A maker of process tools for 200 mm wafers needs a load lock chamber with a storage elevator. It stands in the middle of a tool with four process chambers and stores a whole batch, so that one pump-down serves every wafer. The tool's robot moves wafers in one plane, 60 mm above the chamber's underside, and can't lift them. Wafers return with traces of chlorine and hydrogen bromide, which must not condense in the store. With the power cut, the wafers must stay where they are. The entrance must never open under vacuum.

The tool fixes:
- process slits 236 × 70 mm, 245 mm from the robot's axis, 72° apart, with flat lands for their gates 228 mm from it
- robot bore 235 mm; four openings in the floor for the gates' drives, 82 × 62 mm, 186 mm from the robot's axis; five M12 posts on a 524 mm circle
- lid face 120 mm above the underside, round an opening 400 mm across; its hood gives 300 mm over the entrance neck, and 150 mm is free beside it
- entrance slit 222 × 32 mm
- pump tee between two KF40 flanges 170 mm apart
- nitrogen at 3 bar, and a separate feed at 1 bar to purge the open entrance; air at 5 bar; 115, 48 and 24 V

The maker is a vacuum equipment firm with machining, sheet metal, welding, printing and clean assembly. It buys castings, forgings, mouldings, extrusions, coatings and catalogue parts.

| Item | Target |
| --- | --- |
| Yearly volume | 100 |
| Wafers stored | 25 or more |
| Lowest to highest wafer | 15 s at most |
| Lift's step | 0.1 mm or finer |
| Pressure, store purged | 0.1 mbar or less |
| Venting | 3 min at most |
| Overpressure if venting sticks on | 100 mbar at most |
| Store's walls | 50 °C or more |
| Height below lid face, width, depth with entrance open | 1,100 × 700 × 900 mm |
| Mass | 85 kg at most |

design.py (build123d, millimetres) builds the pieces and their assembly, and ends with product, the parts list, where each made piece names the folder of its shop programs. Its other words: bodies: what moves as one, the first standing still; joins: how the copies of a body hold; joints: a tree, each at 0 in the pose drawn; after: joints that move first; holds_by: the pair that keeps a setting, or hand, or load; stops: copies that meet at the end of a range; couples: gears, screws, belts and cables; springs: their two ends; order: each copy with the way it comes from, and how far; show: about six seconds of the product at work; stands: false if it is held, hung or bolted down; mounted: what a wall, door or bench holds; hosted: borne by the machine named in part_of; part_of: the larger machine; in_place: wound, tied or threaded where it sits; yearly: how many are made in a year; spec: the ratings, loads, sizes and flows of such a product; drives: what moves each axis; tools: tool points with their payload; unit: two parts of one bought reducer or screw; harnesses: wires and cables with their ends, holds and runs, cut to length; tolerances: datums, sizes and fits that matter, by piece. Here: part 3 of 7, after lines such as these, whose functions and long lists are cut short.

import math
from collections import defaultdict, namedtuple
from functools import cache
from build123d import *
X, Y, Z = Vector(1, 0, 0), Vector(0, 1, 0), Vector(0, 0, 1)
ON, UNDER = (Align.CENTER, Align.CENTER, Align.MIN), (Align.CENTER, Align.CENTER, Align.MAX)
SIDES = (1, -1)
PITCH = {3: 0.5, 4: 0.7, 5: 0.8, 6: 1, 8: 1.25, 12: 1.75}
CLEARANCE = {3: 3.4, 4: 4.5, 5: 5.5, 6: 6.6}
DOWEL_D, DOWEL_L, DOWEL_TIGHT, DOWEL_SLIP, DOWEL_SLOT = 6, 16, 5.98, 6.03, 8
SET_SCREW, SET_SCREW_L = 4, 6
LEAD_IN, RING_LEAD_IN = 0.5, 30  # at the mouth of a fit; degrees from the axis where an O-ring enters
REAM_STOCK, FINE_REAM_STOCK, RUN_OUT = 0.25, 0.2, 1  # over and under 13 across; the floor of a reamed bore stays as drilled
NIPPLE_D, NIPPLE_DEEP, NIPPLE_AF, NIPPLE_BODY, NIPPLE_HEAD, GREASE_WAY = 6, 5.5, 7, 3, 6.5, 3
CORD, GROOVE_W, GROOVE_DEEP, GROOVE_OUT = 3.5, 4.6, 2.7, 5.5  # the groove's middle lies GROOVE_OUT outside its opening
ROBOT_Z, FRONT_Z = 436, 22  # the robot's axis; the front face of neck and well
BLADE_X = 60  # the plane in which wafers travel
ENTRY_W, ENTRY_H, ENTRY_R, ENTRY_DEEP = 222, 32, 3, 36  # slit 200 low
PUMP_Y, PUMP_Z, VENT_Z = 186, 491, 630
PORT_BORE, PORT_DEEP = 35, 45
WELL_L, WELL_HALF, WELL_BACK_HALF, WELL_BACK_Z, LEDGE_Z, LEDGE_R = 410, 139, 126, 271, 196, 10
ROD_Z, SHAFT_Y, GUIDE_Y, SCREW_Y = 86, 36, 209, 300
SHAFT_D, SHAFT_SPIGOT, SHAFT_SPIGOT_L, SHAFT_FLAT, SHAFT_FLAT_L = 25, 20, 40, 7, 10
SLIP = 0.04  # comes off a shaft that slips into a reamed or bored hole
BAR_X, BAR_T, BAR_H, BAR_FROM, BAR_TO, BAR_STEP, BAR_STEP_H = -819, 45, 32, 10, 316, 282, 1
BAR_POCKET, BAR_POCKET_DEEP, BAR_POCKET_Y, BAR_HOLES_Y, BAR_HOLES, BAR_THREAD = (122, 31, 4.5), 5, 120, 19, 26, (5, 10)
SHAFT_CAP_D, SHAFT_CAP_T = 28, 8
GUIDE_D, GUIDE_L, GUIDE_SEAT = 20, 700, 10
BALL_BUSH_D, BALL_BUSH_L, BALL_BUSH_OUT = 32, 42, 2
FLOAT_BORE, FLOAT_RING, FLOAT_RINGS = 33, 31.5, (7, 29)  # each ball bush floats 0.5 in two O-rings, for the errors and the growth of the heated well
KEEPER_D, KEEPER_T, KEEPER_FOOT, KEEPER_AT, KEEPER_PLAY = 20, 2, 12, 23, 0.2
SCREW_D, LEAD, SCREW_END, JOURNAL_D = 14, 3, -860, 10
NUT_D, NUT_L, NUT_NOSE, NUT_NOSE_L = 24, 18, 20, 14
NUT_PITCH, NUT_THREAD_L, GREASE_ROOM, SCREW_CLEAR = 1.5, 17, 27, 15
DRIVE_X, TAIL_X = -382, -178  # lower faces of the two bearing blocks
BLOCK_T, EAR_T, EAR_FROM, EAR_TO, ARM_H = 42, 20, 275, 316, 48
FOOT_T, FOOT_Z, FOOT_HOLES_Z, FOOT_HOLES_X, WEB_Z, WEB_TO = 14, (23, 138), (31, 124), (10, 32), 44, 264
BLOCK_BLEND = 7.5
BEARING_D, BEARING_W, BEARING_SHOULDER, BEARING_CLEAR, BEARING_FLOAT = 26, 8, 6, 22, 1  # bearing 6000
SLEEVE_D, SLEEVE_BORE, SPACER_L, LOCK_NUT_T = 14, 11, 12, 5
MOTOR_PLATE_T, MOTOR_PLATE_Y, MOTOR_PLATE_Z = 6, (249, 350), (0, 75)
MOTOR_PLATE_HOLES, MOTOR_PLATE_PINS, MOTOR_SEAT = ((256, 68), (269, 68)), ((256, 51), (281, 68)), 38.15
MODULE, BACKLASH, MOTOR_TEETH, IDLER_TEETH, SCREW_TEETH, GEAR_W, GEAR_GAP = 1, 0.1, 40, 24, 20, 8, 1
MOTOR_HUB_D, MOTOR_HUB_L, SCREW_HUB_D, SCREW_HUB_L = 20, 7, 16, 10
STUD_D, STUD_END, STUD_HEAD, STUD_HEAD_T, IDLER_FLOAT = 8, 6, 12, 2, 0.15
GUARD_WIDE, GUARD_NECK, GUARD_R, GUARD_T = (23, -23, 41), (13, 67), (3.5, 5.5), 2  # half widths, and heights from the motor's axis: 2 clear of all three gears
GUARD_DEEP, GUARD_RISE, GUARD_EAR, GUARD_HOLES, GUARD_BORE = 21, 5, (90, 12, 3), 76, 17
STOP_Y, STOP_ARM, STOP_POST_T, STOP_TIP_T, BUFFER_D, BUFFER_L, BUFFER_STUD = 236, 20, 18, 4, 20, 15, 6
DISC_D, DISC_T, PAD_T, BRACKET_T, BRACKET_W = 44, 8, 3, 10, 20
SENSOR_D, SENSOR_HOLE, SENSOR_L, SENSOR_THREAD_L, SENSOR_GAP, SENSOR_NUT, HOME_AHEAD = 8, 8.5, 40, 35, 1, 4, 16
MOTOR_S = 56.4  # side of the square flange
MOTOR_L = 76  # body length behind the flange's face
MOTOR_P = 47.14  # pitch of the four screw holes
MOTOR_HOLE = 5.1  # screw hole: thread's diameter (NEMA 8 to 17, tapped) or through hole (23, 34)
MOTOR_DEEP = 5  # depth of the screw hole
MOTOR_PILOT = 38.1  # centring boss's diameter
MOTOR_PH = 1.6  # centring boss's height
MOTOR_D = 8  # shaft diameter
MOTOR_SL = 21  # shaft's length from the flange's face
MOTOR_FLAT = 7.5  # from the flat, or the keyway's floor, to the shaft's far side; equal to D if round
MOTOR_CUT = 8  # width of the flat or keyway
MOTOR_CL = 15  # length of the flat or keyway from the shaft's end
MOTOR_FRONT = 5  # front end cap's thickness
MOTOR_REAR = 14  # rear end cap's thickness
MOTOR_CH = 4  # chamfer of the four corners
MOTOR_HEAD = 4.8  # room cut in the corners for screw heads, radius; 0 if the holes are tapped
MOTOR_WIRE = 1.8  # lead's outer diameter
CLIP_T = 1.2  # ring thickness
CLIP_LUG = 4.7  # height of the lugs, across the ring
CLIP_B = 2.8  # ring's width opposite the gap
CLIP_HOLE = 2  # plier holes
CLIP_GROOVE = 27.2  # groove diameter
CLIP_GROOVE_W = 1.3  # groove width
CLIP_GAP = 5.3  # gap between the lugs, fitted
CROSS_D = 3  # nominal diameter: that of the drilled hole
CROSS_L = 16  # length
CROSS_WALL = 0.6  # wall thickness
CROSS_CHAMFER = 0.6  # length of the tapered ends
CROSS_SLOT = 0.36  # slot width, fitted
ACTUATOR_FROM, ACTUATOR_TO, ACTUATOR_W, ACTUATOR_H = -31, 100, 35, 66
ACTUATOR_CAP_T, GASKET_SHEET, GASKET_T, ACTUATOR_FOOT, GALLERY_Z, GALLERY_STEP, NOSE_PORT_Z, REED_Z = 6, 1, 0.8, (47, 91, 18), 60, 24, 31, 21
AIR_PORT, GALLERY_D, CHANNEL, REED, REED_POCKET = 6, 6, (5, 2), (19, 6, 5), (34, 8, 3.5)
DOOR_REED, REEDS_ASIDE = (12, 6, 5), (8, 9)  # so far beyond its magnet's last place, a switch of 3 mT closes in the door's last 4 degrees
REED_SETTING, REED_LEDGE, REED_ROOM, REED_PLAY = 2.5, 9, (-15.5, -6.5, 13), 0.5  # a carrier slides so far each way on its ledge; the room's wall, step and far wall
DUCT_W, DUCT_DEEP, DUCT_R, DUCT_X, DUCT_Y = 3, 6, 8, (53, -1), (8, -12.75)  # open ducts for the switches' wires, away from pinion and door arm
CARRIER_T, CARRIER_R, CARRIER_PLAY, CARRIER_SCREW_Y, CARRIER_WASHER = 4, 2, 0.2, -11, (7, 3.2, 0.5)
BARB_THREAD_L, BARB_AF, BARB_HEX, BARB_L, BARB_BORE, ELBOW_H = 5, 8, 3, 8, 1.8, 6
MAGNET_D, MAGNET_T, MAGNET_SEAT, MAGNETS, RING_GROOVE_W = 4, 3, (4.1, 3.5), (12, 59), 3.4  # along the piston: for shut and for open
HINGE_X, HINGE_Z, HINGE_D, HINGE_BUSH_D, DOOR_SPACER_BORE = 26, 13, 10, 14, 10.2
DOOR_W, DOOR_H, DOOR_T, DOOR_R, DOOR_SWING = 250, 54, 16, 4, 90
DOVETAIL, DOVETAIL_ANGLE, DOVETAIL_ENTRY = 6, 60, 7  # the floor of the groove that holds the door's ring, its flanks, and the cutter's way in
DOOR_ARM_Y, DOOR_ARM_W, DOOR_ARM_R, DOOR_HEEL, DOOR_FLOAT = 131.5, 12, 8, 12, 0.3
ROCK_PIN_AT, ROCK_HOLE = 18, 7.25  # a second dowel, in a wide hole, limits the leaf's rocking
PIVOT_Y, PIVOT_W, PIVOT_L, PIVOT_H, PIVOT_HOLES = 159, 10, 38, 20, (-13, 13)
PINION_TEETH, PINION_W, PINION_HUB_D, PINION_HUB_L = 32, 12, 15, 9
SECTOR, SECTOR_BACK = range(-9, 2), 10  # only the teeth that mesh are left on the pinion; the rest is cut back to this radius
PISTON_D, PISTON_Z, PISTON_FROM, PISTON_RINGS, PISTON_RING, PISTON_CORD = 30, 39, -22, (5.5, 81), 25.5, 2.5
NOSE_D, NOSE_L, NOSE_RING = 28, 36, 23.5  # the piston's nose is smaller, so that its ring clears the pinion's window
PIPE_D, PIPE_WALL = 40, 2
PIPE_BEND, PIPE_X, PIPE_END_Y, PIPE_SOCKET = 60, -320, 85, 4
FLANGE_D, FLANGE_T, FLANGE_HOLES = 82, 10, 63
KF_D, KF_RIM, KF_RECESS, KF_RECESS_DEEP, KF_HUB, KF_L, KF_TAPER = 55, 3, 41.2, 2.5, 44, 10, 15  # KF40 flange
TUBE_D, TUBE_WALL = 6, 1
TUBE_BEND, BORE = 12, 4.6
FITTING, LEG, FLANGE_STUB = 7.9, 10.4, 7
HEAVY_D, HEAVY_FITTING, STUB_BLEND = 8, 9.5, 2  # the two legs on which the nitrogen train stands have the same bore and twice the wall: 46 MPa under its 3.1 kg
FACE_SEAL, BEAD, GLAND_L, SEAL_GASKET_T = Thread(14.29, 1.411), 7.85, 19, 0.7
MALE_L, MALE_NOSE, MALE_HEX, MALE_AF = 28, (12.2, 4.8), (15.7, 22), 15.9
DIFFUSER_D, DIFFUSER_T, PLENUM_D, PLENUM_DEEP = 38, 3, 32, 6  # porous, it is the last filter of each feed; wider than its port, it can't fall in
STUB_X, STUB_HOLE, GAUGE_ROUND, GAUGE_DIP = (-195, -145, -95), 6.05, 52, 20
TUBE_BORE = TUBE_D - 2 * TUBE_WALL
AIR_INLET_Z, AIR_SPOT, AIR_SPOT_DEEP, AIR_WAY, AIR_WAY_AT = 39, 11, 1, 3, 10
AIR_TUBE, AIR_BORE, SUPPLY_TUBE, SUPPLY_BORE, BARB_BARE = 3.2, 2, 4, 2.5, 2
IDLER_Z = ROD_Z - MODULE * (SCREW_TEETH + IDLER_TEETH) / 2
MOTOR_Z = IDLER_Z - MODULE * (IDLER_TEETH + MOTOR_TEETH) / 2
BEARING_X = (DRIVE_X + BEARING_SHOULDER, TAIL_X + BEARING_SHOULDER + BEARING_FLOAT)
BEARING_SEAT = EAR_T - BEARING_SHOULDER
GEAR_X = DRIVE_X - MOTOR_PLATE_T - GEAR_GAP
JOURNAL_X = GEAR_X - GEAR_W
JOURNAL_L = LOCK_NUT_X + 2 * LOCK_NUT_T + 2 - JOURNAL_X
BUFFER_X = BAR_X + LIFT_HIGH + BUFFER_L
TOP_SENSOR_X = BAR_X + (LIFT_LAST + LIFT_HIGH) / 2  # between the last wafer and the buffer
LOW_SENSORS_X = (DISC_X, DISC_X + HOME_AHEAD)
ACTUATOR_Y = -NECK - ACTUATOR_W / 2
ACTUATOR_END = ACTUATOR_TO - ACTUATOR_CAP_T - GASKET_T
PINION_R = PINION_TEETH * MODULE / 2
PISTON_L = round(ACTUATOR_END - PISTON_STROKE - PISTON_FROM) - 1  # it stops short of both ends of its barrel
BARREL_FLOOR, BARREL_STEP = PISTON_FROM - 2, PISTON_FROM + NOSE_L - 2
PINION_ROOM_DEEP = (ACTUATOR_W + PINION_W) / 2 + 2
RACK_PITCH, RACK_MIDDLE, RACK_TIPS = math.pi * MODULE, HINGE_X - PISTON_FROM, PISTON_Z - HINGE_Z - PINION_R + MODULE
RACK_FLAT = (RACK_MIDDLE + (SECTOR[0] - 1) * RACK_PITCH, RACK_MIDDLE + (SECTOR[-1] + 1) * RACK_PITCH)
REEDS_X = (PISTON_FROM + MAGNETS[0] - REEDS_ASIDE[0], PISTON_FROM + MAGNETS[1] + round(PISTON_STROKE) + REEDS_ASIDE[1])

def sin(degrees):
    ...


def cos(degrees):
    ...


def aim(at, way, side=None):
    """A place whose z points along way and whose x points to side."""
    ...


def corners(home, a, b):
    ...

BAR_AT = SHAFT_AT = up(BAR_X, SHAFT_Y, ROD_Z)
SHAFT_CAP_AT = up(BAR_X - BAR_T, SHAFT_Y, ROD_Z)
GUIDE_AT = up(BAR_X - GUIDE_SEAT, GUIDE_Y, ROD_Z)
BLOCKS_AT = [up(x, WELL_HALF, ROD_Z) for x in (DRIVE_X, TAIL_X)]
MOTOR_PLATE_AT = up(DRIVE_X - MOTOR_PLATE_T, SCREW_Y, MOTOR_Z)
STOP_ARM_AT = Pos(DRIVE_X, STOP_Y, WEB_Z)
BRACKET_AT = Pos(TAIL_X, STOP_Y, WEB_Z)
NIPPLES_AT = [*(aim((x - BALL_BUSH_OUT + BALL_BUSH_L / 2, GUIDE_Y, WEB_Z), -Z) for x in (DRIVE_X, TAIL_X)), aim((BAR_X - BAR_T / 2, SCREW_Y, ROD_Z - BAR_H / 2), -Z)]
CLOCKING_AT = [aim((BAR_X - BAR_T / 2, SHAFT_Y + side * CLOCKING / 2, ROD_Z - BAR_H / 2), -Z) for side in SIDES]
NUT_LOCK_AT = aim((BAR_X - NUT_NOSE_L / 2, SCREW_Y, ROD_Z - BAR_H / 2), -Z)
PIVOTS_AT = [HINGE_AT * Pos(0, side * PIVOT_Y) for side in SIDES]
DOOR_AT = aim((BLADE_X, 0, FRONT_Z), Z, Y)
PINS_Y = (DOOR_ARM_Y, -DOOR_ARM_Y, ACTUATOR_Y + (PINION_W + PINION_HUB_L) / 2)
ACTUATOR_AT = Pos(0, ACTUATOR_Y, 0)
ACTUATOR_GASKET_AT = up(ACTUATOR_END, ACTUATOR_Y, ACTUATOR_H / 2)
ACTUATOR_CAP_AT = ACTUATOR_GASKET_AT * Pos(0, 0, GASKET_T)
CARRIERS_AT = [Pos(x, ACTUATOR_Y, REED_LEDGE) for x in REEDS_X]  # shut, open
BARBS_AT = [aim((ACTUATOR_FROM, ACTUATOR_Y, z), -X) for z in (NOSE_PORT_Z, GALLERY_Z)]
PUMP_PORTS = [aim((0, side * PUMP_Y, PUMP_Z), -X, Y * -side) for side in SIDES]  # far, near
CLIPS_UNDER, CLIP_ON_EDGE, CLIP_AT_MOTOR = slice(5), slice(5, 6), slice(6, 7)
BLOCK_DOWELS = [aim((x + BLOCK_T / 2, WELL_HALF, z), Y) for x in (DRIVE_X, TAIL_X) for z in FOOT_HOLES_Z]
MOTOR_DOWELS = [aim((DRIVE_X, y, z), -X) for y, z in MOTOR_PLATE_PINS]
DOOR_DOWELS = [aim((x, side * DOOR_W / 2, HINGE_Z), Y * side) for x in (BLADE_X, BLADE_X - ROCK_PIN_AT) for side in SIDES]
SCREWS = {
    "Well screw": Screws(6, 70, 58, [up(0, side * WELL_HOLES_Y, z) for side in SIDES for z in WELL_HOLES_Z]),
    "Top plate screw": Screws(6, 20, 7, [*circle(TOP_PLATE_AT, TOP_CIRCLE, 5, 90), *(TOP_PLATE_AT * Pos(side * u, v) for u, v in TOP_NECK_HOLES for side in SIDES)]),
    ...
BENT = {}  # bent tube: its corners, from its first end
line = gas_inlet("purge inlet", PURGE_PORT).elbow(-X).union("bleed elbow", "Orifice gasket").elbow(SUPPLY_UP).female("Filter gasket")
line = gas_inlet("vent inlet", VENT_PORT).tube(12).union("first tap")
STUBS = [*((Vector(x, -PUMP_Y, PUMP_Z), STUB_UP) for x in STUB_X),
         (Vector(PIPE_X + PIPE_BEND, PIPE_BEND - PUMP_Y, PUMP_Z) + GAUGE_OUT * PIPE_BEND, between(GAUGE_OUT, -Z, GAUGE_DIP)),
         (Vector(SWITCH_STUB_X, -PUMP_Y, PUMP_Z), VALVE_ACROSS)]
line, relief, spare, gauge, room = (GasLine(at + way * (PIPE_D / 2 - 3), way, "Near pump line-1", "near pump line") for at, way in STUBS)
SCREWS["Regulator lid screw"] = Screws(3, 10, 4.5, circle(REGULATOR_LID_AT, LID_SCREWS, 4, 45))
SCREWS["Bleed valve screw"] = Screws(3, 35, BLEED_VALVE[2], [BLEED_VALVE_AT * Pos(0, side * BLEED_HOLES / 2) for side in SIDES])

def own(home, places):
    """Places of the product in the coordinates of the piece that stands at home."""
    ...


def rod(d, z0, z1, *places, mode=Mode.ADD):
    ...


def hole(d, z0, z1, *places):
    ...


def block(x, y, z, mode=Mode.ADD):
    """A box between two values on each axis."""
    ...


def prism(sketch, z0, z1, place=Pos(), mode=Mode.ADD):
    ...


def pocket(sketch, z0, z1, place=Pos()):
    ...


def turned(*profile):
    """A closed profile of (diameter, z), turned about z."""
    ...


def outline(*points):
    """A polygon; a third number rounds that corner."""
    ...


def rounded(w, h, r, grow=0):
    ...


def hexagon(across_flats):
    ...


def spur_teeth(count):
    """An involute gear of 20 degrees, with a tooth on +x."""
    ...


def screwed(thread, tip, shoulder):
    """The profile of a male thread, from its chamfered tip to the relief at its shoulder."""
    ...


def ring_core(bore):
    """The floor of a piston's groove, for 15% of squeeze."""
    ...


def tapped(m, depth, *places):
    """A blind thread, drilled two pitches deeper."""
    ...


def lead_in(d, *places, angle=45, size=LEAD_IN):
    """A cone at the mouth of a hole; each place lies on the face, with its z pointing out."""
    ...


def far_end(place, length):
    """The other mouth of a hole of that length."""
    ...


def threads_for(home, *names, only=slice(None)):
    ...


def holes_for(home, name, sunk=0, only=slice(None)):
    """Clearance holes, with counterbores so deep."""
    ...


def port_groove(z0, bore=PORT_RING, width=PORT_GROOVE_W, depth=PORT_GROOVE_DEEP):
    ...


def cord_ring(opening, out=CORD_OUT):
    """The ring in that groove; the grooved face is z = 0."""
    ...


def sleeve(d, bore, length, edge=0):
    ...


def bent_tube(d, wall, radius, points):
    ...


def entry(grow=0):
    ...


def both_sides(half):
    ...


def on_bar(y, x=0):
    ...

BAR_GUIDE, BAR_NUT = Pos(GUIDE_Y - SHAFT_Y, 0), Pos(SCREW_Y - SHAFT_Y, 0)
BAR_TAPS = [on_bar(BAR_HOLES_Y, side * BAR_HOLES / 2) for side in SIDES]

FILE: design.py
def make_end_bar():
    with BuildPart() as bar:
        block((BAR_FROM - SHAFT_Y, BAR_STEP - SHAFT_Y), (-BAR_H / 2, BAR_H / 2), (-BAR_T, 0))
        block((BAR_STEP - SHAFT_Y, BAR_TO - SHAFT_Y), (-BAR_H / 2, BAR_H / 2 + BAR_STEP_H), (-BAR_T, 0))
        pocket(rounded(*BAR_POCKET), -BAR_POCKET_DEEP, 0, on_bar(BAR_POCKET_Y))
        tapped(*BAR_THREAD, *BAR_TAPS)
        hole(SHAFT_SPIGOT, -BAR_T, 0)
        lead_in(SHAFT_SPIGOT, Pos(), far_end(Pos(), BAR_T))
        hole(GUIDE_D, -GUIDE_SEAT, 0, BAR_GUIDE)
        lead_in(GUIDE_D, BAR_GUIDE)
        holes_for(BAR_AT, "Guide rod screw", sunk=BAR_T)
        hole(NUT_NOSE, -NUT_THREAD_L, 0, BAR_NUT)
        hole(NUT_NOSE - NUT_PITCH, -GREASE_ROOM, 0, BAR_NUT)  # the screw carries grease from here into its nut
        hole(SCREW_CLEAR, -BAR_T, 0, BAR_NUT)
        hole(NIPPLE_D, -BAR_H / 2, 0, *own(BAR_AT, NIPPLES_AT[2:]))
        hole(SET_SCREW, -BAR_H / 2, 0, *own(BAR_AT, [*CLOCKING_AT, NUT_LOCK_AT]))
    return bar.part


@cache
def make_grease_nipple():
    z = NIPPLE_BODY
    with BuildPart() as nipple:
        turned((0, -NIPPLE_DEEP), (NIPPLE_D - 1.2, -NIPPLE_DEEP), (NIPPLE_D, 0.6 - NIPPLE_DEEP), (NIPPLE_D, z), (4.9, z + 1.4), (4.9, z + 2.8),
               (NIPPLE_HEAD, z + 3.8), (NIPPLE_HEAD, z + 4.9), (3.2, z + 7.5), (2, z + 7.5), (2, z + 7), (0, z + 7))
        prism(hexagon(NIPPLE_AF), 0, z)
        hole(2.5, -NIPPLE_DEEP, z)
    return nipple.part


def make_shaft_cap():
    spigot, reach = SHAFT_SPIGOT - 0.2, BAR_T - SHAFT_SPIGOT_L - 1
    with BuildPart() as cap:
        turned((0, -SHAFT_CAP_T), (SHAFT_CAP_D - 2, -SHAFT_CAP_T), (SHAFT_CAP_D, 1 - SHAFT_CAP_T), (SHAFT_CAP_D, 0), (spigot, 0), (spigot, reach), (0, reach))
        holes_for(SHAFT_CAP_AT, "Shaft screw", sunk=SHAFT_CAP_T)
    return cap.part


def make_guide_rod():
    with BuildPart() as guide:
        rod(GUIDE_D - 0.02, 0, GUIDE_L)
        chamfer(guide.edges().filter_by(GeomType.CIRCLE), 1)
        threads_for(GUIDE_AT, "Guide rod screw", "Stop disc screw")
    return guide.part


def make_stop_disc():
    return sleeve(DISC_D, CLEARANCE[6], DISC_T)


def make_stop_pad():
    return sleeve(DISC_D - 1, GUIDE_D + 1, PAD_T)


BLOCK_GUIDE, BLOCK_EAR = aim((GUIDE_Y - WELL_HALF, 0, 0), -Z), Pos(SCREW_Y - WELL_HALF, 0, EAR_T)
FLOAT_DEEP, FLOAT_GROOVE = BALL_BUSH_L - BALL_BUSH_OUT, 2 * BALL_BUSH_D - ring_core(BALL_BUSH_D)
FOOT_DOWELS = [far_end(place, 0) for place in own(BLOCKS_AT[0], BLOCK_DOWELS[:2])]  # a hole and a slot

@cache
def make_bearing_block():
    ear, end, web = EAR_FROM - WELL_HALF, EAR_TO - WELL_HALF, WEB_TO - WELL_HALF
    low, high, under, arm = FOOT_Z[0] - ROD_Z, FOOT_Z[1] - ROD_Z, WEB_Z - ROD_Z, ARM_H / 2
    clip, nipple = BEARING_W - BEARING_SEAT, own(BLOCKS_AT[0], NIPPLES_AT[:1])
    with BuildPart() as part:
        prism(outline((0, low), (FOOT_T, low), (FOOT_T, under, BLOCK_BLEND), (web, under), (web, -arm, BLOCK_BLEND), (end, -arm), (end, arm),
                      (FOOT_T, arm, BLOCK_BLEND), (FOOT_T, high), (0, high)), 0, BLOCK_T)
        block((ear, end), (-arm, arm), (EAR_T, BLOCK_T), Mode.SUBTRACT)
        hole(BEARING_CLEAR, -BLOCK_T, 0, BLOCK_GUIDE)
        hole(FLOAT_BORE, -FLOAT_DEEP, 0, BLOCK_GUIDE)
        lead_in(FLOAT_BORE, BLOCK_GUIDE)
        for depth in FLOAT_RINGS:
            hole(FLOAT_GROOVE, -depth - RING_GROOVE_W / 2, RING_GROOVE_W / 2 - depth, BLOCK_GUIDE)
        hole(BEARING_CLEAR, -EAR_T, 0, BLOCK_EAR)
        hole(BEARING_D, -BEARING_SEAT, 0, BLOCK_EAR)
        lead_in(BEARING_D, BLOCK_EAR)
        hole(CLIP_GROOVE, clip, clip + CLIP_GROOVE_W, BLOCK_EAR)
        tapped(NIPPLE_D, NIPPLE_DEEP + 2, *nipple)
        hole(GREASE_WAY, under, 0, *nipple)
        hole(DOWEL_SLIP, -FOOT_T, 0, FOOT_DOWELS[0])
        pocket(rounded(DOWEL_SLIP, DOWEL_SLOT, DOWEL_D / 2), -FOOT_T, 0, FOOT_DOWELS[1])
        hole(DOWEL_TIGHT, -DOWEL_L / 2 - 2, 0, *own(BLOCKS_AT[0], MOTOR_DOWELS))
        hole(DOWEL_D - FINE_REAM_STOCK, -DOWEL_L / 2 - 2 - RUN_OUT, 0, *own(BLOCKS_AT[0], MOTOR_DOWELS))
        holes_for(BLOCKS_AT[0], "Block screw", only=slice(4))
        threads_for(BLOCKS_AT[0], "Motor plate screw", "Stop arm screw")
        threads_for(BLOCKS_AT[0], "Keeper screw", only=slice(1))
    return part.part


@cache
def make_ball_bush():
    plain = sleeve(BALL_BUSH_D - 0.02, GUIDE_D + 0.04, BALL_BUSH_L, LEAD_IN)
    with BuildPart() as bush:
        add(plain)
        hole(GREASE_WAY, 0, BALL_BUSH_D, aim((0, 0, BALL_BUSH_L / 2), -Y))
    return bush.part


@cache
def make_bush_keeper():
    """Its rim holds the ball bush in its block without clamping it."""
    bore, foot, top = CLEARANCE[SCREWS["Keeper screw"].m], BALL_BUSH_OUT + KEEPER_PLAY, SCREWS["Keeper screw"].grip
    with BuildPart() as keeper:
        turned((bore, 0), (KEEPER_FOOT, 0), (KEEPER_FOOT, foot), (KEEPER_D, foot), (KEEPER_D, top), (bore, top))
    return keeper.part


SCREW_GEAR_PIN, MOTOR_GEAR_LOCK = aim((0, 0, -SCREW_HUB_L / 2), X), aim((0, 0, GEAR_W + MOTOR_HUB_L / 2), Y)


def make_lead_screw():
    """Rolled Tr14 x 3 with a turned journal; the origin is the shoulder, and the thread runs along +z."""
    with BuildPart() as screw:
        rod(SCREW_D, 0, JOURNAL_X - SCREW_END)
        rod(JOURNAL_D, -JOURNAL_L, 0)
        hole(CROSS_D, -JOURNAL_D, JOURNAL_D, Pos(0, 0, -GEAR_W) * SCREW_GEAR_PIN)
    return screw.part


def make_lead_nut():
    with BuildPart() as nut:
        rod(NUT_D, 0, NUT_L)
        rod(NUT_NOSE, -NUT_NOSE_L, 0)
        hole(SCREW_D + 0.1, -NUT_NOSE_L, NUT_L)
        for side in SIDES:
            block((side * 11, side * NUT_D), (-NUT_D, NUT_D), (NUT_L - 10, NUT_L), Mode.SUBTRACT)  # spanner flats
    return nut.part


@cache
def make_bearing_inner():
    return sleeve(15.1, JOURNAL_D, BEARING_W)


@cache
def make_bearing_outer():
    return sleeve(BEARING_D, 15.7, BEARING_W)


def make_clip_ring():
    outer = CLIP_GROOVE / 2  # it presses on the groove's floor
    reach, across = outer - CLIP_LUG + CLIP_HOLE, CLIP_GAP / 2 + CLIP_HOLE  # a plier hole from the middle of the ring, and of the gap
    turn = math.asin(across / reach)
    with BuildPart() as ring:
        with BuildSketch() as flat:
            Circle(outer + CLIP_B)
            with Locations((0, -0.2 * CLIP_B)):
                Circle(outer - 0.8 * CLIP_B, mode=Mode.SUBTRACT)  # off centre: the ring thins towards its lugs
            with Locations(Location((0, 0, 0), (0, 0, math.degrees(turn)))):
                with Locations((-CLIP_GAP / 4, -outer)):
                    Rectangle(2 * CLIP_HOLE + CLIP_GAP / 2, 2 * CLIP_LUG)
            mirror(about=Plane.YZ)
            Circle(outer, mode=Mode.INTERSECT)
            Rectangle(CLIP_GAP, 2 * outer, align=(Align.CENTER, Align.MAX), mode=Mode.SUBTRACT)
            fillet(flat.vertices(), 0.2 * CLIP_B)
            with Locations(*[(side * across, -reach * math.cos(turn)) for side in (-1, 1)]):
                Circle(CLIP_HOLE / 2, mode=Mode.SUBTRACT)  # for the pliers
        extrude(amount=CLIP_T)
    return ring.part


@cache
def make_screw_spacer():
    return sleeve(SLEEVE_D, JOURNAL_D + 0.1, SPACER_L)


def make_screw_sleeve():
    return sleeve(SLEEVE_D, SLEEVE_BORE, BEARING_X[1] - BEARING_X[0] - BEARING_W)


def nut(d, across_flats, height):
    with BuildPart() as part:
        prism(hexagon(across_flats), 0, height)
        hole(d, 0, height)
    return part.part


def make_motor_gear():
    with BuildPart() as gear:
        prism(spur_teeth(MOTOR_TEETH), 0, GEAR_W)
        rod(MOTOR_HUB_D, GEAR_W, GEAR_W + MOTOR_HUB_L)
        hole(MOTOR_D, 0, GEAR_W + MOTOR_HUB_L)
        hole(SET_SCREW, 0, MOTOR_HUB_D, MOTOR_GEAR_LOCK)
    return gear.part


def make_idler_gear():
    with BuildPart() as gear:
        prism(spur_teeth(IDLER_TEETH), 0, GEAR_W)
        rod(STUD_HEAD, IDLER_FLOAT - GEAR_GAP, 0)
        hole(STUD_D, -GEAR_GAP, GEAR_W)
    return gear.part


def make_idler_stud():
    """Pressed into the motor plate up to its shoulder."""
    end, journal, tip, head = STUD_END + 0.03, STUD_D - SLIP, LEAD_IN - GEAR_GAP - MOTOR_PLATE_T, GEAR_W + IDLER_FLOAT
    with BuildPart() as stud:
        turned((0, tip), (end - 2 * LEAD_IN, tip), (end, tip + LEAD_IN), (end, -GEAR_GAP), (journal - 0.6, -GEAR_GAP), (journal, 0.3 - GEAR_GAP), (journal, head),
               (STUD_HEAD, head), (STUD_HEAD, head + STUD_HEAD_T - LEAD_IN), (STUD_HEAD - 2 * LEAD_IN, head + STUD_HEAD_T), (0, head + STUD_HEAD_T))
    return stud.part


def make_driven_gear():
    """Its hub carries the screw's thrust to the bearing's inner ring."""
    with BuildPart() as gear:
        prism(spur_teeth(SCREW_TEETH), 0, GEAR_W)
        rod(SCREW_HUB_D, -SCREW_HUB_L, 0)
        rod(SLEEVE_D, GEAR_X - BEARING_X[0], 0)
        hole(JOURNAL_D, GEAR_X - BEARING_X[0], GEAR_W)
        hole(CROSS_D, -SCREW_HUB_D, SCREW_HUB_D, SCREW_GEAR_PIN)
    return gear.part


def motor_helper(top, tall):
    """A length of the body behind the flange, with room for the screw heads."""
    with BuildPart() as block:
        with Locations((0, 0, top - tall / 2)):
            Box(MOTOR_S, MOTOR_S, tall)
        chamfer(block.edges().filter_by(Axis.Z), MOTOR_CH)
        if MOTOR_HEAD:
            for a in (45, 135, 225, 315):
                with Locations(Location((0, 0, 0), (0, 0, a)) * Location((MOTOR_P * 0.7071, 0, top - tall / 2))):
                    Cylinder(MOTOR_HEAD, tall, mode=Mode.SUBTRACT)
                    Box(MOTOR_S, 2 * MOTOR_HEAD, tall, align=(Align.MIN, Align.CENTER, Align.CENTER), mode=Mode.SUBTRACT)
    return block.part


MOTOR_LEADS = aim((0, MOTOR_S / 2, MOTOR_REAR * 0.6 - MOTOR_L), Y)


def make_motor_caps():
    with BuildPart() as caps:
        with Locations((0, 0, -MOTOR_FRONT / 2)):
            Box(MOTOR_S, MOTOR_S, MOTOR_FRONT)
        chamfer(caps.edges().filter_by(Axis.Z), MOTOR_CH)
        with Locations((0, 0, MOTOR_PH / 2)):
            Cylinder(MOTOR_PILOT / 2, MOTOR_PH)
        with Locations((0, 0, MOTOR_PH)):
            Hole(MOTOR_D / 2 + 0.1, MOTOR_PH + MOTOR_FRONT - 1)
            CounterBoreHole(MOTOR_D / 2 + 0.1, MOTOR_D * 0.9, 0.6, MOTOR_PH + 1)  # shallow recess in front of the bearing
        with Locations(*[(x, y, 0) for x in (-MOTOR_P / 2, MOTOR_P / 2) for y in (-MOTOR_P / 2, MOTOR_P / 2)]):
            Hole(MOTOR_HOLE / 2, MOTOR_DEEP)
        add(motor_helper(MOTOR_REAR - MOTOR_L, MOTOR_REAR))
        with Locations(MOTOR_LEADS.position):
            Box(4 * MOTOR_WIRE + 1.5, 4, MOTOR_WIRE + 1.5, mode=Mode.SUBTRACT)  # where the leads come out
        if not MOTOR_HEAD:
            with Locations(*[(x, y, -MOTOR_L + 0.6) for x in (-MOTOR_P / 2, MOTOR_P / 2) for y in (-MOTOR_P / 2, MOTOR_P / 2)]):
                Cylinder((MOTOR_S - MOTOR_P) / 4, 1.2, mode=Mode.SUBTRACT)  # the case screws' heads lie in these
    return caps.part


def make_motor_stator():
    return motor_helper(-MOTOR_FRONT, MOTOR_L - MOTOR_FRONT - MOTOR_REAR)


def make_motor_shaft():
    low = 1.2 - MOTOR_FRONT
    with BuildPart() as shaft:
        with Locations((0, 0, (MOTOR_SL + low) / 2)):
            Cylinder(MOTOR_D / 2, MOTOR_SL - low)
        chamfer(shaft.edges().group_by(Axis.Z)[-1], 0.06 * MOTOR_D)
        if MOTOR_FLAT < MOTOR_D:
            with Locations((0, MOTOR_FLAT - MOTOR_D / 2, MOTOR_SL - MOTOR_CL / 2)):
                Box(MOTOR_CUT, MOTOR_D, MOTOR_CL, align=(Align.CENTER, Align.MIN, Align.CENTER), mode=Mode.SUBTRACT)
    return shaft.part


STUD_SEAT = Pos(0, IDLER_Z - MOTOR_Z, MOTOR_PLATE_T)


def make_motor_plate():
    (y0, y1), (z0, z1) = MOTOR_PLATE_Y, MOTOR_PLATE_Z
    with BuildPart() as plate:
        prism(rounded(y1 - y0, z1 - z0, 2), 0, MOTOR_PLATE_T, Pos((y0 + y1) / 2 - SCREW_Y, (z0 + z1) / 2 - MOTOR_Z))
        hole(MOTOR_SEAT, 0, MOTOR_PLATE_T)
        hole(SCREWS["Motor screw"].m, 0, MOTOR_PLATE_T, *corners(Pos(), MOTOR_P, MOTOR_P))
        hole(STUD_END, -MOTOR_PLATE_T, 0, STUD_SEAT)
        hole(DOWEL_SLIP, 0, MOTOR_PLATE_T, *own(MOTOR_PLATE_AT, MOTOR_DOWELS))
        holes_for(MOTOR_PLATE_AT, "Motor plate screw")
        threads_for(MOTOR_PLATE_AT, "Clip screw", only=CLIP_AT_MOTOR)
        threads_for(MOTOR_PLATE_AT, "Gear guard screw")
    return plate.part


def gear_room(grow=0):
    """Round all three gears, with a neck for the one that reaches past the motor plate."""
    (wide, low, step), (neck, top), (r, bend) = GUARD_WIDE, GUARD_NECK, GUARD_R
    return outline(*both_sides([(wide + grow, low - grow, r + grow), (wide + grow, step + grow, r + grow),
                                (neck + grow, step + grow, bend - grow), (neck + grow, top + grow, r + grow)]))


def make_gear_guard():
    """It shuts against the motor plate; past the plate's edge its wall rises to the bearing block."""
    length, width, thick = GUARD_EAR
    with BuildPart() as guard:
        prism(gear_room(GUARD_T), -GUARD_DEEP, GUARD_RISE)
        block((-length, length), (-length, MOTOR_PLATE_Z[1] + 1 - MOTOR_Z), (0, GUARD_RISE), Mode.SUBTRACT)
        prism(rounded(length, width, 3), -thick, 0)
        pocket(gear_room(), GUARD_T - GUARD_DEEP, GUARD_RISE)
        hole(GUARD_BORE, -GUARD_DEEP, 0, Pos(0, ROD_Z - MOTOR_Z))  # for the lead screw
        holes_for(MOTOR_PLATE_AT, "Gear guard screw")
    return guard.part


ARM_BUFFER, ARM_SENSOR = aim((BUFFER_X - DRIVE_X, 0, ROD_Z - WEB_Z), -X), Pos(TOP_SENSOR_X - DRIVE_X, 0)


def make_stop_arm():
    post, sensor, top = BUFFER_X - DRIVE_X, TOP_SENSOR_X - DRIVE_X, ROD_Z - WEB_Z + BUFFER_D / 2
    with BuildPart() as arm:
        prism(outline((sensor - 11, -STOP_TIP_T), (post - 8, -STOP_TIP_T, 8), (post + 8, -STOP_ARM), (BLOCK_T, -STOP_ARM), (BLOCK_T, 0), (post + STOP_POST_T, 0, 8),
                      (post + STOP_POST_T, top), (post, top), (post, 0, 5.5), (sensor - 11, 0)), -STOP_ARM / 2, STOP_ARM / 2, Rot(90, 0, 0))
        hole(BUFFER_STUD, -STOP_POST_T, 0, ARM_BUFFER)
        hole(SENSOR_HOLE, -STOP_TIP_T, 0, ARM_SENSOR)
        holes_for(STOP_ARM_AT, "Stop arm screw")
    return arm.part


def make_buffer_stud():
    with BuildPart() as stud:
        rod(BUFFER_D, 0, 2)
        rod(BUFFER_STUD, -STOP_POST_T, 0)
    return stud.part


def make_buffer_rubber():
    with BuildPart() as rubber:
        rod(BUFFER_D, 2, BUFFER_L)
        fillet(rubber.edges().sort_by(Axis.Z)[-1], 2)
    return rubber.part


BRACKET_SENSORS = [Pos(x - TAIL_X, GUIDE_Y - STOP_Y) for x in LOW_SENSORS_X]


def make_sensor_bracket():
    w, v = BRACKET_W / 2, GUIDE_Y - STOP_Y
    start, end = LOW_SENSORS_X[0] - TAIL_X - w, LOW_SENSORS_X[1] - TAIL_X + w
    with BuildPart() as bracket:
        prism(outline((0, w, 2), (0, -w, 2), (start, -w, BLOCK_BLEND), (start, v - w, 2), (end, v - w, 2), (end, v + w, 2), (BLOCK_T, w, 2)), -BRACKET_T, 0)
        hole(SENSOR_HOLE, -BRACKET_T, 0, *BRACKET_SENSORS)
        holes_for(BRACKET_AT, "Bracket screw")
    return bracket.part


@cache
def make_inductive_sensor():
    with BuildPart() as barrel:
        rod(SENSOR_D, -SENSOR_THREAD_L, 0)
        rod(6.5, -SENSOR_L, -SENSOR_THREAD_L)
    return barrel.part


# ---------------------------------------------------------------- entrance door
DOVETAIL_START = Pos(0, ENTRY_H / 2 + GROOVE_OUT)


def make_door():
    """The leaf rocks on a dowel in the middle of each end, so that it lies flat on its ring before the vacuum draws it in."""
    path = entry(GROOVE_OUT).face().outer_wire()
    with BuildPart() as door:
        prism(rounded(DOOR_W, DOOR_H, DOOR_R), -DOOR_T, 0)
        with BuildSketch(Plane(path @ 0, x_dir=Z.cross(path % 0), z_dir=path % 0)):
            Trapezoid(DOVETAIL, GROOVE_DEEP, DOVETAIL_ANGLE, align=(Align.CENTER, Align.MAX))
        sweep(path=path, mode=Mode.SUBTRACT)
        hole(DOVETAIL_ENTRY, -GROOVE_DEEP, 0, DOVETAIL_START)
        hole(DOWEL_TIGHT, -DOWEL_L / 2 - 2, 0, *own(DOOR_AT, DOOR_DOWELS))
        hole(DOWEL_D - FINE_REAM_STOCK, -DOWEL_L / 2 - 2 - RUN_OUT, 0, *own(DOOR_AT, DOOR_DOWELS))
    return door.part


DOOR_REACH = BLADE_X - HINGE_X
ARM_EYES = [(d, Pos(x, 0, DOOR_ARM_W)) for d, x in ((HINGE_D, 0), (DOWEL_SLIP, DOOR_REACH), (ROCK_HOLE, DOOR_REACH - ROCK_PIN_AT))]
ARM_PIN = aim((0, DOOR_ARM_R, DOOR_ARM_W / 2), Y)


@cache
def make_door_arm():
    """Its heel meets the chamber when the door is open, and keeps a hand's weight off the pinion."""
    r, heel, tip = DOOR_ARM_R, HINGE_Z - FRONT_Z, DOOR_REACH + DOOR_ARM_R
    with BuildPart() as arm:
        prism(outline((heel, -DOOR_HEEL, 1), (r, -DOOR_HEEL, r), (tip, -r, 6), (tip, r, 6), (heel, r, 10)), 0, DOOR_ARM_W)
        for d, eye in ARM_EYES:
            hole(d, -DOOR_ARM_W, 0, eye)
        hole(CROSS_D, -r - DOOR_HEEL, 0, ARM_PIN)
    return arm.part


def make_door_ring():
    return cord_ring(entry, GROOVE_OUT)


def door_shaft_profile(d=HINGE_D - SLIP):
    start, end = ACTUATOR_Y - PINION_W / 2, PIVOT_Y + PIVOT_W / 2 + 1
    return [(0, start), (d - 2 * LEAD_IN, start), (d, start + LEAD_IN), (d, end - LEAD_IN), (d - 2 * LEAD_IN, end), (0, end)]


def make_door_shaft():
    with BuildPart() as shaft:
        turned(*door_shaft_profile())
        hole(CROSS_D, -HINGE_D, HINGE_D, *[aim((0, 0, y), Y) for y in PINS_Y])
    return shaft.part


@cache
def make_door_spacer():
    return sleeve(HINGE_BUSH_D, DOOR_SPACER_BORE, PIVOT_Y - PIVOT_W / 2 - DOOR_ARM_Y - DOOR_ARM_W / 2 - DOOR_FLOAT)


PIVOT_EYE = aim((0, PIVOT_W / 2, 0), Y)


@cache
def make_pivot_block():
    face = FRONT_Z - HINGE_Z
    with BuildPart() as part:
        block((-PIVOT_L / 2, PIVOT_L / 2), (-PIVOT_W / 2, PIVOT_W / 2), (face - PIVOT_H, face))
        hole(HINGE_BUSH_D, -PIVOT_W, 0, PIVOT_EYE)
        lead_in(HINGE_BUSH_D, PIVOT_EYE, far_end(PIVOT_EYE, PIVOT_W))
        holes_for(PIVOTS_AT[0], "Pivot screw", sunk=PIVOT_H, only=slice(2))
    return part.part


@cache
def make_pivot_bush():
    return sleeve(HINGE_BUSH_D + 0.04, HINGE_D, PIVOT_W, 0.3)


def sector():
    """What is left of the pinion: from the gap before its first tooth, round its back, to the gap after its last."""
    first, last = ((tooth + half) * 360 / PINION_TEETH for tooth, half in ((SECTOR[0], -0.5), (SECTOR[-1], 0.5)))
    root, out = PINION_R - 1.25 * MODULE, PINION_R + 2 * MODULE
    lean = math.degrees(math.acos(SECTOR_BACK / root))
    start, foot, heel, back, other_heel, other_foot, end, front = ((r * cos(a), r * sin(a)) for r, a in (
        (out, last), (root, last), (SECTOR_BACK, last + lean), (-SECTOR_BACK, (first + last) / 2), (SECTOR_BACK, first - lean), (root, first), (out, first), (out, (first + last) / 2)))
    with BuildSketch(mode=Mode.PRIVATE) as flat:
        with BuildLine():
            Polyline(start, foot, heel)
            ThreePointArc(heel, back, other_heel)
            Polyline(other_heel, other_foot, end)
            ThreePointArc(end, front, start)
        make_face()
    return flat.sketch


def make_door_pinion():
    with BuildPart() as pinion:
        prism(spur_teeth(PINION_TEETH), 0, PINION_W)
        prism(sector(), 0, PINION_W, mode=Mode.INTERSECT)
        rod(PINION_HUB_D, PINION_W, PINION_W + PINION_HUB_L)
        hole(HINGE_D, 0, PINION_W + PINION_HUB_L)
        hole(CROSS_D, -PINION_HUB_D, PINION_HUB_D, aim((0, 0, PINION_W + PINION_HUB_L / 2), X))
    return pinion.part


BARREL, GALLERY = (aim((ACTUATOR_END, 0, z), X) for z in (PISTON_Z, GALLERY_Z))
BARREL_NOSE = aim((BARREL_STEP, 0, PISTON_Z), X)
PINION_WINDOW = aim((HINGE_X, ACTUATOR_W / 2, HINGE_Z), Y)
REED_POCKETS = [far_end(place, REED_LEDGE) for place in own(ACTUATOR_AT, CARRIERS_AT)]


def reed_room(wall):
    """Seen from below, from that wall to the far one, before which the lead has room to flex."""
    return Pos(0, -(wall + REED_ROOM[2]) / 2) * rounded(DOOR_REED[0] + 2 * REED_SETTING + 2, REED_ROOM[2] - wall, REED_POCKET[2])


def reed_ducts():
    """Their middle lines in the underside, from each switch's room out to the side that faces the well."""
    (x0, x1), (y0, y1), out = DUCT_X, DUCT_Y, ACTUATOR_W / 2 + DUCT_W
    with BuildLine(mode=Mode.PRIVATE) as short:
        Line((REEDS_X[0], y0), (REEDS_X[0], out))
    with BuildLine(mode=Mode.PRIVATE) as long:
        FilletPolyline((REEDS_X[1], y0), (x0, y0), (x0, y1), (x1, y1), (x1, out), radius=DUCT_R)
    return [short.wire(), long.wire()]


def pinion_room():
    """Clear of all that the sector sweeps; its flat side leaves the body a floor."""
    r, back = PINION_R + 2 * MODULE, SECTOR_BACK + 1
    return outline((-r, -r, r - 1), (r, -r, r - 1), (r, back, 5.5), (-r, back, 5.5))


def make_actuator_body():
    half, (foot_from, foot_to, foot_w) = ACTUATOR_W / 2, ACTUATOR_FOOT
    ports = own(ACTUATOR_AT, BARBS_AT)
    with BuildPart() as body:
        block((ACTUATOR_FROM, ACTUATOR_END), (-half, half), (0, ACTUATOR_H))
        block((foot_from, foot_to), (half, half + foot_w), (0, FRONT_Z))
        hole(NOSE_D, BARREL_FLOOR - ACTUATOR_END, 0, BARREL)
        hole(PISTON_D, BARREL_STEP - ACTUATOR_END, 0, BARREL)
        lead_in(PISTON_D, BARREL, angle=RING_LEAD_IN)
        lead_in(NOSE_D, BARREL_NOSE, angle=RING_LEAD_IN)
        hole(AIR_PORT, ACTUATOR_FROM - BARREL_FLOOR, 0, *ports)
        hole(AIR_PORT - PITCH[AIR_PORT], ACTUATOR_FROM - GALLERY_STEP, 0, ports[1])
        hole(GALLERY_D, GALLERY_STEP - ACTUATOR_END, 0, GALLERY)
        block((ACTUATOR_END - CHANNEL[1], ACTUATOR_END), (-CHANNEL[0] / 2, CHANNEL[0] / 2), (PISTON_Z, GALLERY_Z), Mode.SUBTRACT)  # from the gallery to the far side of the piston
        pocket(pinion_room(), -PINION_ROOM_DEEP, 0, PINION_WINDOW)
        for place in REED_POCKETS:  # for the reed switches and their leads
            pocket(reed_room(REED_ROOM[0]), -REED_LEDGE, 0, place)
            pocket(reed_room(REED_ROOM[1]), -REED_Z - REED_PLAY, 0, place)
        with BuildSketch():
            trace(reed_ducts(), DUCT_W)
        extrude(amount=DUCT_DEEP, dir=Z, mode=Mode.SUBTRACT)
        holes_for(ACTUATOR_AT, "Actuator screw", sunk=FRONT_Z)
        threads_for(ACTUATOR_AT, "Actuator cap screw", "Carrier screw")
    return body.part


MAGNET_POCKETS = [aim((0, -d / 2, z), -Y) for d, z in zip((NOSE_D, PISTON_D), MAGNETS)]
RING_GROOVES = [(ring_core(bore), z - RING_GROOVE_W / 2, z + RING_GROOVE_W / 2) for z, bore in zip(PISTON_RINGS, (NOSE_D, PISTON_D))]


def make_actuator_piston():
    """A ring at each end, and the rack between them."""
    mouth, floor = (RACK_PITCH / 4 + depth * MODULE * math.tan(math.radians(20)) for depth in (1, -1.25))
    root = 2.25 * MODULE - RACK_TIPS
    gap = outline((-RACK_TIPS, -mouth), (root, -floor), (root, floor), (-RACK_TIPS, mouth))
    nose, d = NOSE_D - 2 * SLIP, PISTON_D - 2 * SLIP
    with BuildPart() as piston:
        turned((0, 0), (nose - 2, 0), (nose, 1), (nose, NOSE_L), (d, NOSE_L + 1), (d, PISTON_L - 1), (d - 2, PISTON_L), (0, PISTON_L))
        for core, z0, z1 in RING_GROOVES:
            hole(PISTON_D, z0, z1)
            rod(core, z0, z1)
        block((-PISTON_D, PISTON_D), (-PISTON_D, -RACK_TIPS), RACK_FLAT, Mode.SUBTRACT)
        for k in SECTOR:
            pocket(gap, -PISTON_D, PISTON_D, aim((0, 0, RACK_MIDDLE + k * RACK_PITCH), X))
        hole(MAGNET_SEAT[0], -MAGNET_SEAT[1], 0, *MAGNET_POCKETS)
    return piston.part


def make_actuator_gasket():
    with BuildPart() as gasket:
        Box(ACTUATOR_W, ACTUATOR_H, GASKET_SHEET, align=ON)  # squeezed to GASKET_T
        hole(CLEARANCE[3], 0, GASKET_SHEET, *own(ACTUATOR_GASKET_AT, SCREWS["Actuator cap screw"].places))
    return gasket.part


def make_actuator_cap():
    with BuildPart() as cap:
        Box(ACTUATOR_W, ACTUATOR_H, ACTUATOR_CAP_T, align=ON)
        holes_for(ACTUATOR_CAP_AT, "Actuator cap screw", sunk=ACTUATOR_CAP_T)
    return cap.part


@cache
def barb(bore=AIR_BORE):
    """For a tube of this bore."""
    with BuildPart() as tail:
        turned((0, 0), (bore + 0.6, 0), (bore + 0.6, BARB_L - 3), (bore + 1, BARB_L - 3), (bore + 0.3, BARB_L), (0, BARB_L))
    return tail.part


@cache
def make_hose_barb(bore=AIR_BORE):
    tail = Pos(0, 0, BARB_HEX) * barb(bore)
    with BuildPart() as fitting:
        prism(hexagon(BARB_AF), 0, BARB_HEX)
        rod(AIR_PORT, -BARB_THREAD_L, 0)
        add(tail)
        hole(BARB_BORE + bore - AIR_BORE, -BARB_THREAD_L, BARB_HEX + BARB_L)
    return fitting.part


ELBOW_TAIL = aim((0, BARB_AF / 2, ELBOW_H), Y)


def make_elbow_barb():
    tail = ELBOW_TAIL * barb()
    with BuildPart() as fitting:
        prism(hexagon(BARB_AF), 0, ELBOW_H + 3)
        rod(AIR_PORT, -BARB_THREAD_L, 0)
        add(tail)
        hole(AIR_WAY, -BARB_THREAD_L, ELBOW_H + 1.5)
        hole(BARB_BORE, -BARB_AF / 2, BARB_L, ELBOW_TAIL)
    return fitting.part


def make_reed_switch(size):
    with BuildPart() as switch:
        Box(*size, align=UNDER)
    return switch.part


CARRIER_TOP, CARRIER_SLOT = REED_Z - DOOR_REED[2] - REED_LEDGE, Pos(0, CARRIER_SCREW_Y)


def carrier_slot():
    return rounded(CLEARANCE[3] + 2 * REED_SETTING, CLEARANCE[3], 1.6)


def make_reed_carrier():
    """Its switch is glued on top; it is slid until that closes just before the door's stop, and clamped."""
    length, half, heel = DOOR_REED[0], DOOR_REED[1] / 2, REED_ROOM[0] + CARRIER_PLAY
    with BuildPart() as carrier:
        prism(rounded(length, half - heel, CARRIER_R), -CARRIER_T, CARRIER_TOP, Pos(0, (half + heel) / 2))
        block((-length, length), (heel, -half), (0, CARRIER_TOP), Mode.SUBTRACT)
        pocket(carrier_slot(), -CARRIER_T, 0, CARRIER_SLOT)
    return carrier.part


def make_cross_pin():
    with BuildPart() as pin:
        with Locations((0, 0, -CROSS_L / 2)):
            Cylinder(CROSS_D / 2, CROSS_L)
            chamfer(pin.edges().filter_by(GeomType.CIRCLE), CROSS_CHAMFER, 0.5 * CROSS_WALL)
            Cylinder(CROSS_D / 2 - CROSS_WALL, CROSS_L, mode=Mode.SUBTRACT)
        with Locations((0, -CROSS_D / 2, -CROSS_L / 2)):
            Box(CROSS_SLOT, CROSS_D, CROSS_L, mode=Mode.SUBTRACT)
    return pin.part

def pin(d, length):
    with BuildPart() as part:
        rod(d, 0, length)
        chamfer(part.edges().filter_by(GeomType.CIRCLE), d / 10)
    return part.part


# ---------------------------------------------------------------- pump lines
@cache
def make_pump_flange():
    with BuildPart() as flange:
        rod(FLANGE_D, 0, FLANGE_T)
        chamfer(flange.edges().sort_by(Axis.Z)[-1], 1)
        hole(PORT_BORE, 0, FLANGE_T)
        hole(PIPE_D + 0.1, FLANGE_T - PIPE_SOCKET, FLANGE_T)
        port_groove(0)
        holes_for(PUMP_PORTS[0], "Flange screw", only=slice(4))
    return flange.part


@cache
def make_kf40_flange():
    back, socket = KF_RIM + (KF_D - KF_HUB) / 2 * math.tan(math.radians(KF_TAPER)), PIPE_D + 0.1
    with BuildPart() as flange:
        turned((KF_RECESS, 0), (KF_D, 0), (KF_D, KF_RIM), (KF_HUB, back), (KF_HUB, KF_L), (socket, KF_L), (socket, KF_L - PIPE_SOCKET),
               (PORT_BORE, KF_L - PIPE_SOCKET), (PORT_BORE, KF_RECESS_DEEP), (KF_RECESS, KF_RECESS_DEEP))
    return flange.part


PIPES_AT = [port * Pos(0, 0, FLANGE_T - PIPE_SOCKET) for port in PUMP_PORTS]
PIPE_LONG, PIPE_SHORT = -PIPE_X - FLANGE_T + PIPE_SOCKET, PUMP_Y - PIPE_END_Y - KF_L + PIPE_SOCKET
PIPE_CORNERS = [(0, 0, 0), (0, 0, PIPE_LONG), (PIPE_SHORT, 0, PIPE_LONG)]


def make_far_pump_line():
    return bent_tube(PIPE_D, PIPE_WALL, PIPE_BEND, PIPE_CORNERS)


def make_near_pump_line():
    plain = make_far_pump_line()
    with BuildPart() as pipe:
        add(plain)
        hole(STUB_HOLE, 0, PIPE_D, *own(PIPES_AT[1], [aim(at, way) for at, way in STUBS]))
    return pipe.part


# ---------------------------------------------------------------- gas lines
@cache
def make_gas_flange():
    top = FLANGE_T + FLANGE_STUB
    with BuildPart() as flange:
        turned((DIFFUSER_D, 0), (FLANGE_D, 0), (FLANGE_D, FLANGE_T - 1), (FLANGE_D - 2, FLANGE_T), (HEAVY_D + 2 * STUB_BLEND, FLANGE_T), (HEAVY_D, FLANGE_T + STUB_BLEND),
               (HEAVY_D, top), (TUBE_BORE, top), (TUBE_BORE, PLENUM_DEEP), (PLENUM_D, PLENUM_DEEP), (PLENUM_D, DIFFUSER_T), (DIFFUSER_D, DIFFUSER_T))
        port_groove(0)
        holes_for(PUMP_PORTS[0], "Flange screw", only=slice(4))
    return flange.part


@cache
def make_diffuser():
    with BuildPart() as disc:
        rod(DIFFUSER_D + 0.1, 0, DIFFUSER_T)
        chamfer(disc.edges().filter_by(GeomType.CIRCLE), LEAD_IN)
    return disc.part


@cache
def make_gas_tube(length):
    return sleeve(TUBE_D, TUBE_BORE, length)


def make_heavy_gas_tube(length):
    return sleeve(HEAVY_D, TUBE_BORE, length)


def make_inlet_tube():
    return bent_tube(TUBE_D, TUBE_WALL, TUBE_BEND, BENT["Inlet tube"])


def make_filter_bend():
    return bent_tube(TUBE_D, TUBE_WALL, TUBE_BEND, BENT["Filter bend"])


def make_riser_tube():
    return bent_tube(TUBE_D, TUBE_WALL, TUBE_BEND, BENT["Riser tube"])


def make_manifold_bend():
    return bent_tube(TUBE_D, TUBE_WALL, TUBE_BEND, BENT["Manifold bend"])


def make_switch_bend():
    return bent_tube(TUBE_D, TUBE_WALL, TUBE_BEND, BENT["Switch bend"])


def weld_fitting(*ways, d=TUBE_D, cube=FITTING):
    legs = [aim((0, 0, LEG), way) for way in ways]
    with BuildPart() as fitting:
        with Locations((0, 0, LEG)):
            Box(cube, cube, cube)
        rod(d, 0, LEG, *legs)
        hole(TUBE_BORE + 0.1, -TUBE_BORE / 2 - 0.2, LEG, *[leg for leg, way in zip(legs, ways) if way.Z])
        hole(TUBE_BORE, 0, LEG, *[leg for leg, way in zip(legs, ways) if way.X])
    return fitting.part


@cache
def make_weld_elbow():
    return weld_fitting(-Z, X)


@cache
def make_weld_tee():
    return weld_fitting(-Z, Z, X)


def make_heavy_weld_elbow():
    return weld_fitting(-Z, X, d=HEAVY_D, cube=HEAVY_FITTING)


def make_heavy_weld_tee():
    return weld_fitting(-Z, Z, X, d=HEAVY_D, cube=HEAVY_FITTING)


def make_weld_cross():
    return weld_fitting(-Z, Z, X, -X)


def bead(z=0, way=1):
    """The sealing bead of a face seal 1/4, with its top at z."""
    return [(BEAD - 1.4, z + way * 0.4), (BEAD - 0.4, z), (BEAD + 0.4, z), (BEAD + 1.4, z + way * 0.4)]


def male_nose():
    """The profile of a turned face seal 1/4 male, from the axis to the relief behind its thread."""
    return [(0, 0.4), *bead(), (MALE_NOSE[0], 0.4), MALE_NOSE, *screwed(FACE_SEAL, MALE_NOSE[1], MALE_HEX[0])[1:]]


@cache
def male_end(bored=MALE_HEX[1]):
    """Face seal 1/4 male: the bead lies on z = 0 and looks to -z."""
    with BuildPart() as end:
        turned((0, 0.4), *bead(), (MALE_NOSE[0], 0.4), MALE_NOSE, (FACE_SEAL.d, MALE_NOSE[1]), (FACE_SEAL.d, MALE_HEX[0]), (0, MALE_HEX[0]))
        prism(hexagon(MALE_AF), *MALE_HEX)
        hole(BORE, 0, bored)
    return end.part


def make_face_seal_plug():
    return male_end(bored=2)


@cache
def make_face_seal_male(d=TUBE_D):
    end = male_end()
    with BuildPart() as male:
        add(end)
        rod(d, MALE_HEX[1], MALE_L)
        hole(TUBE_BORE, 0, MALE_L)
    return male.part
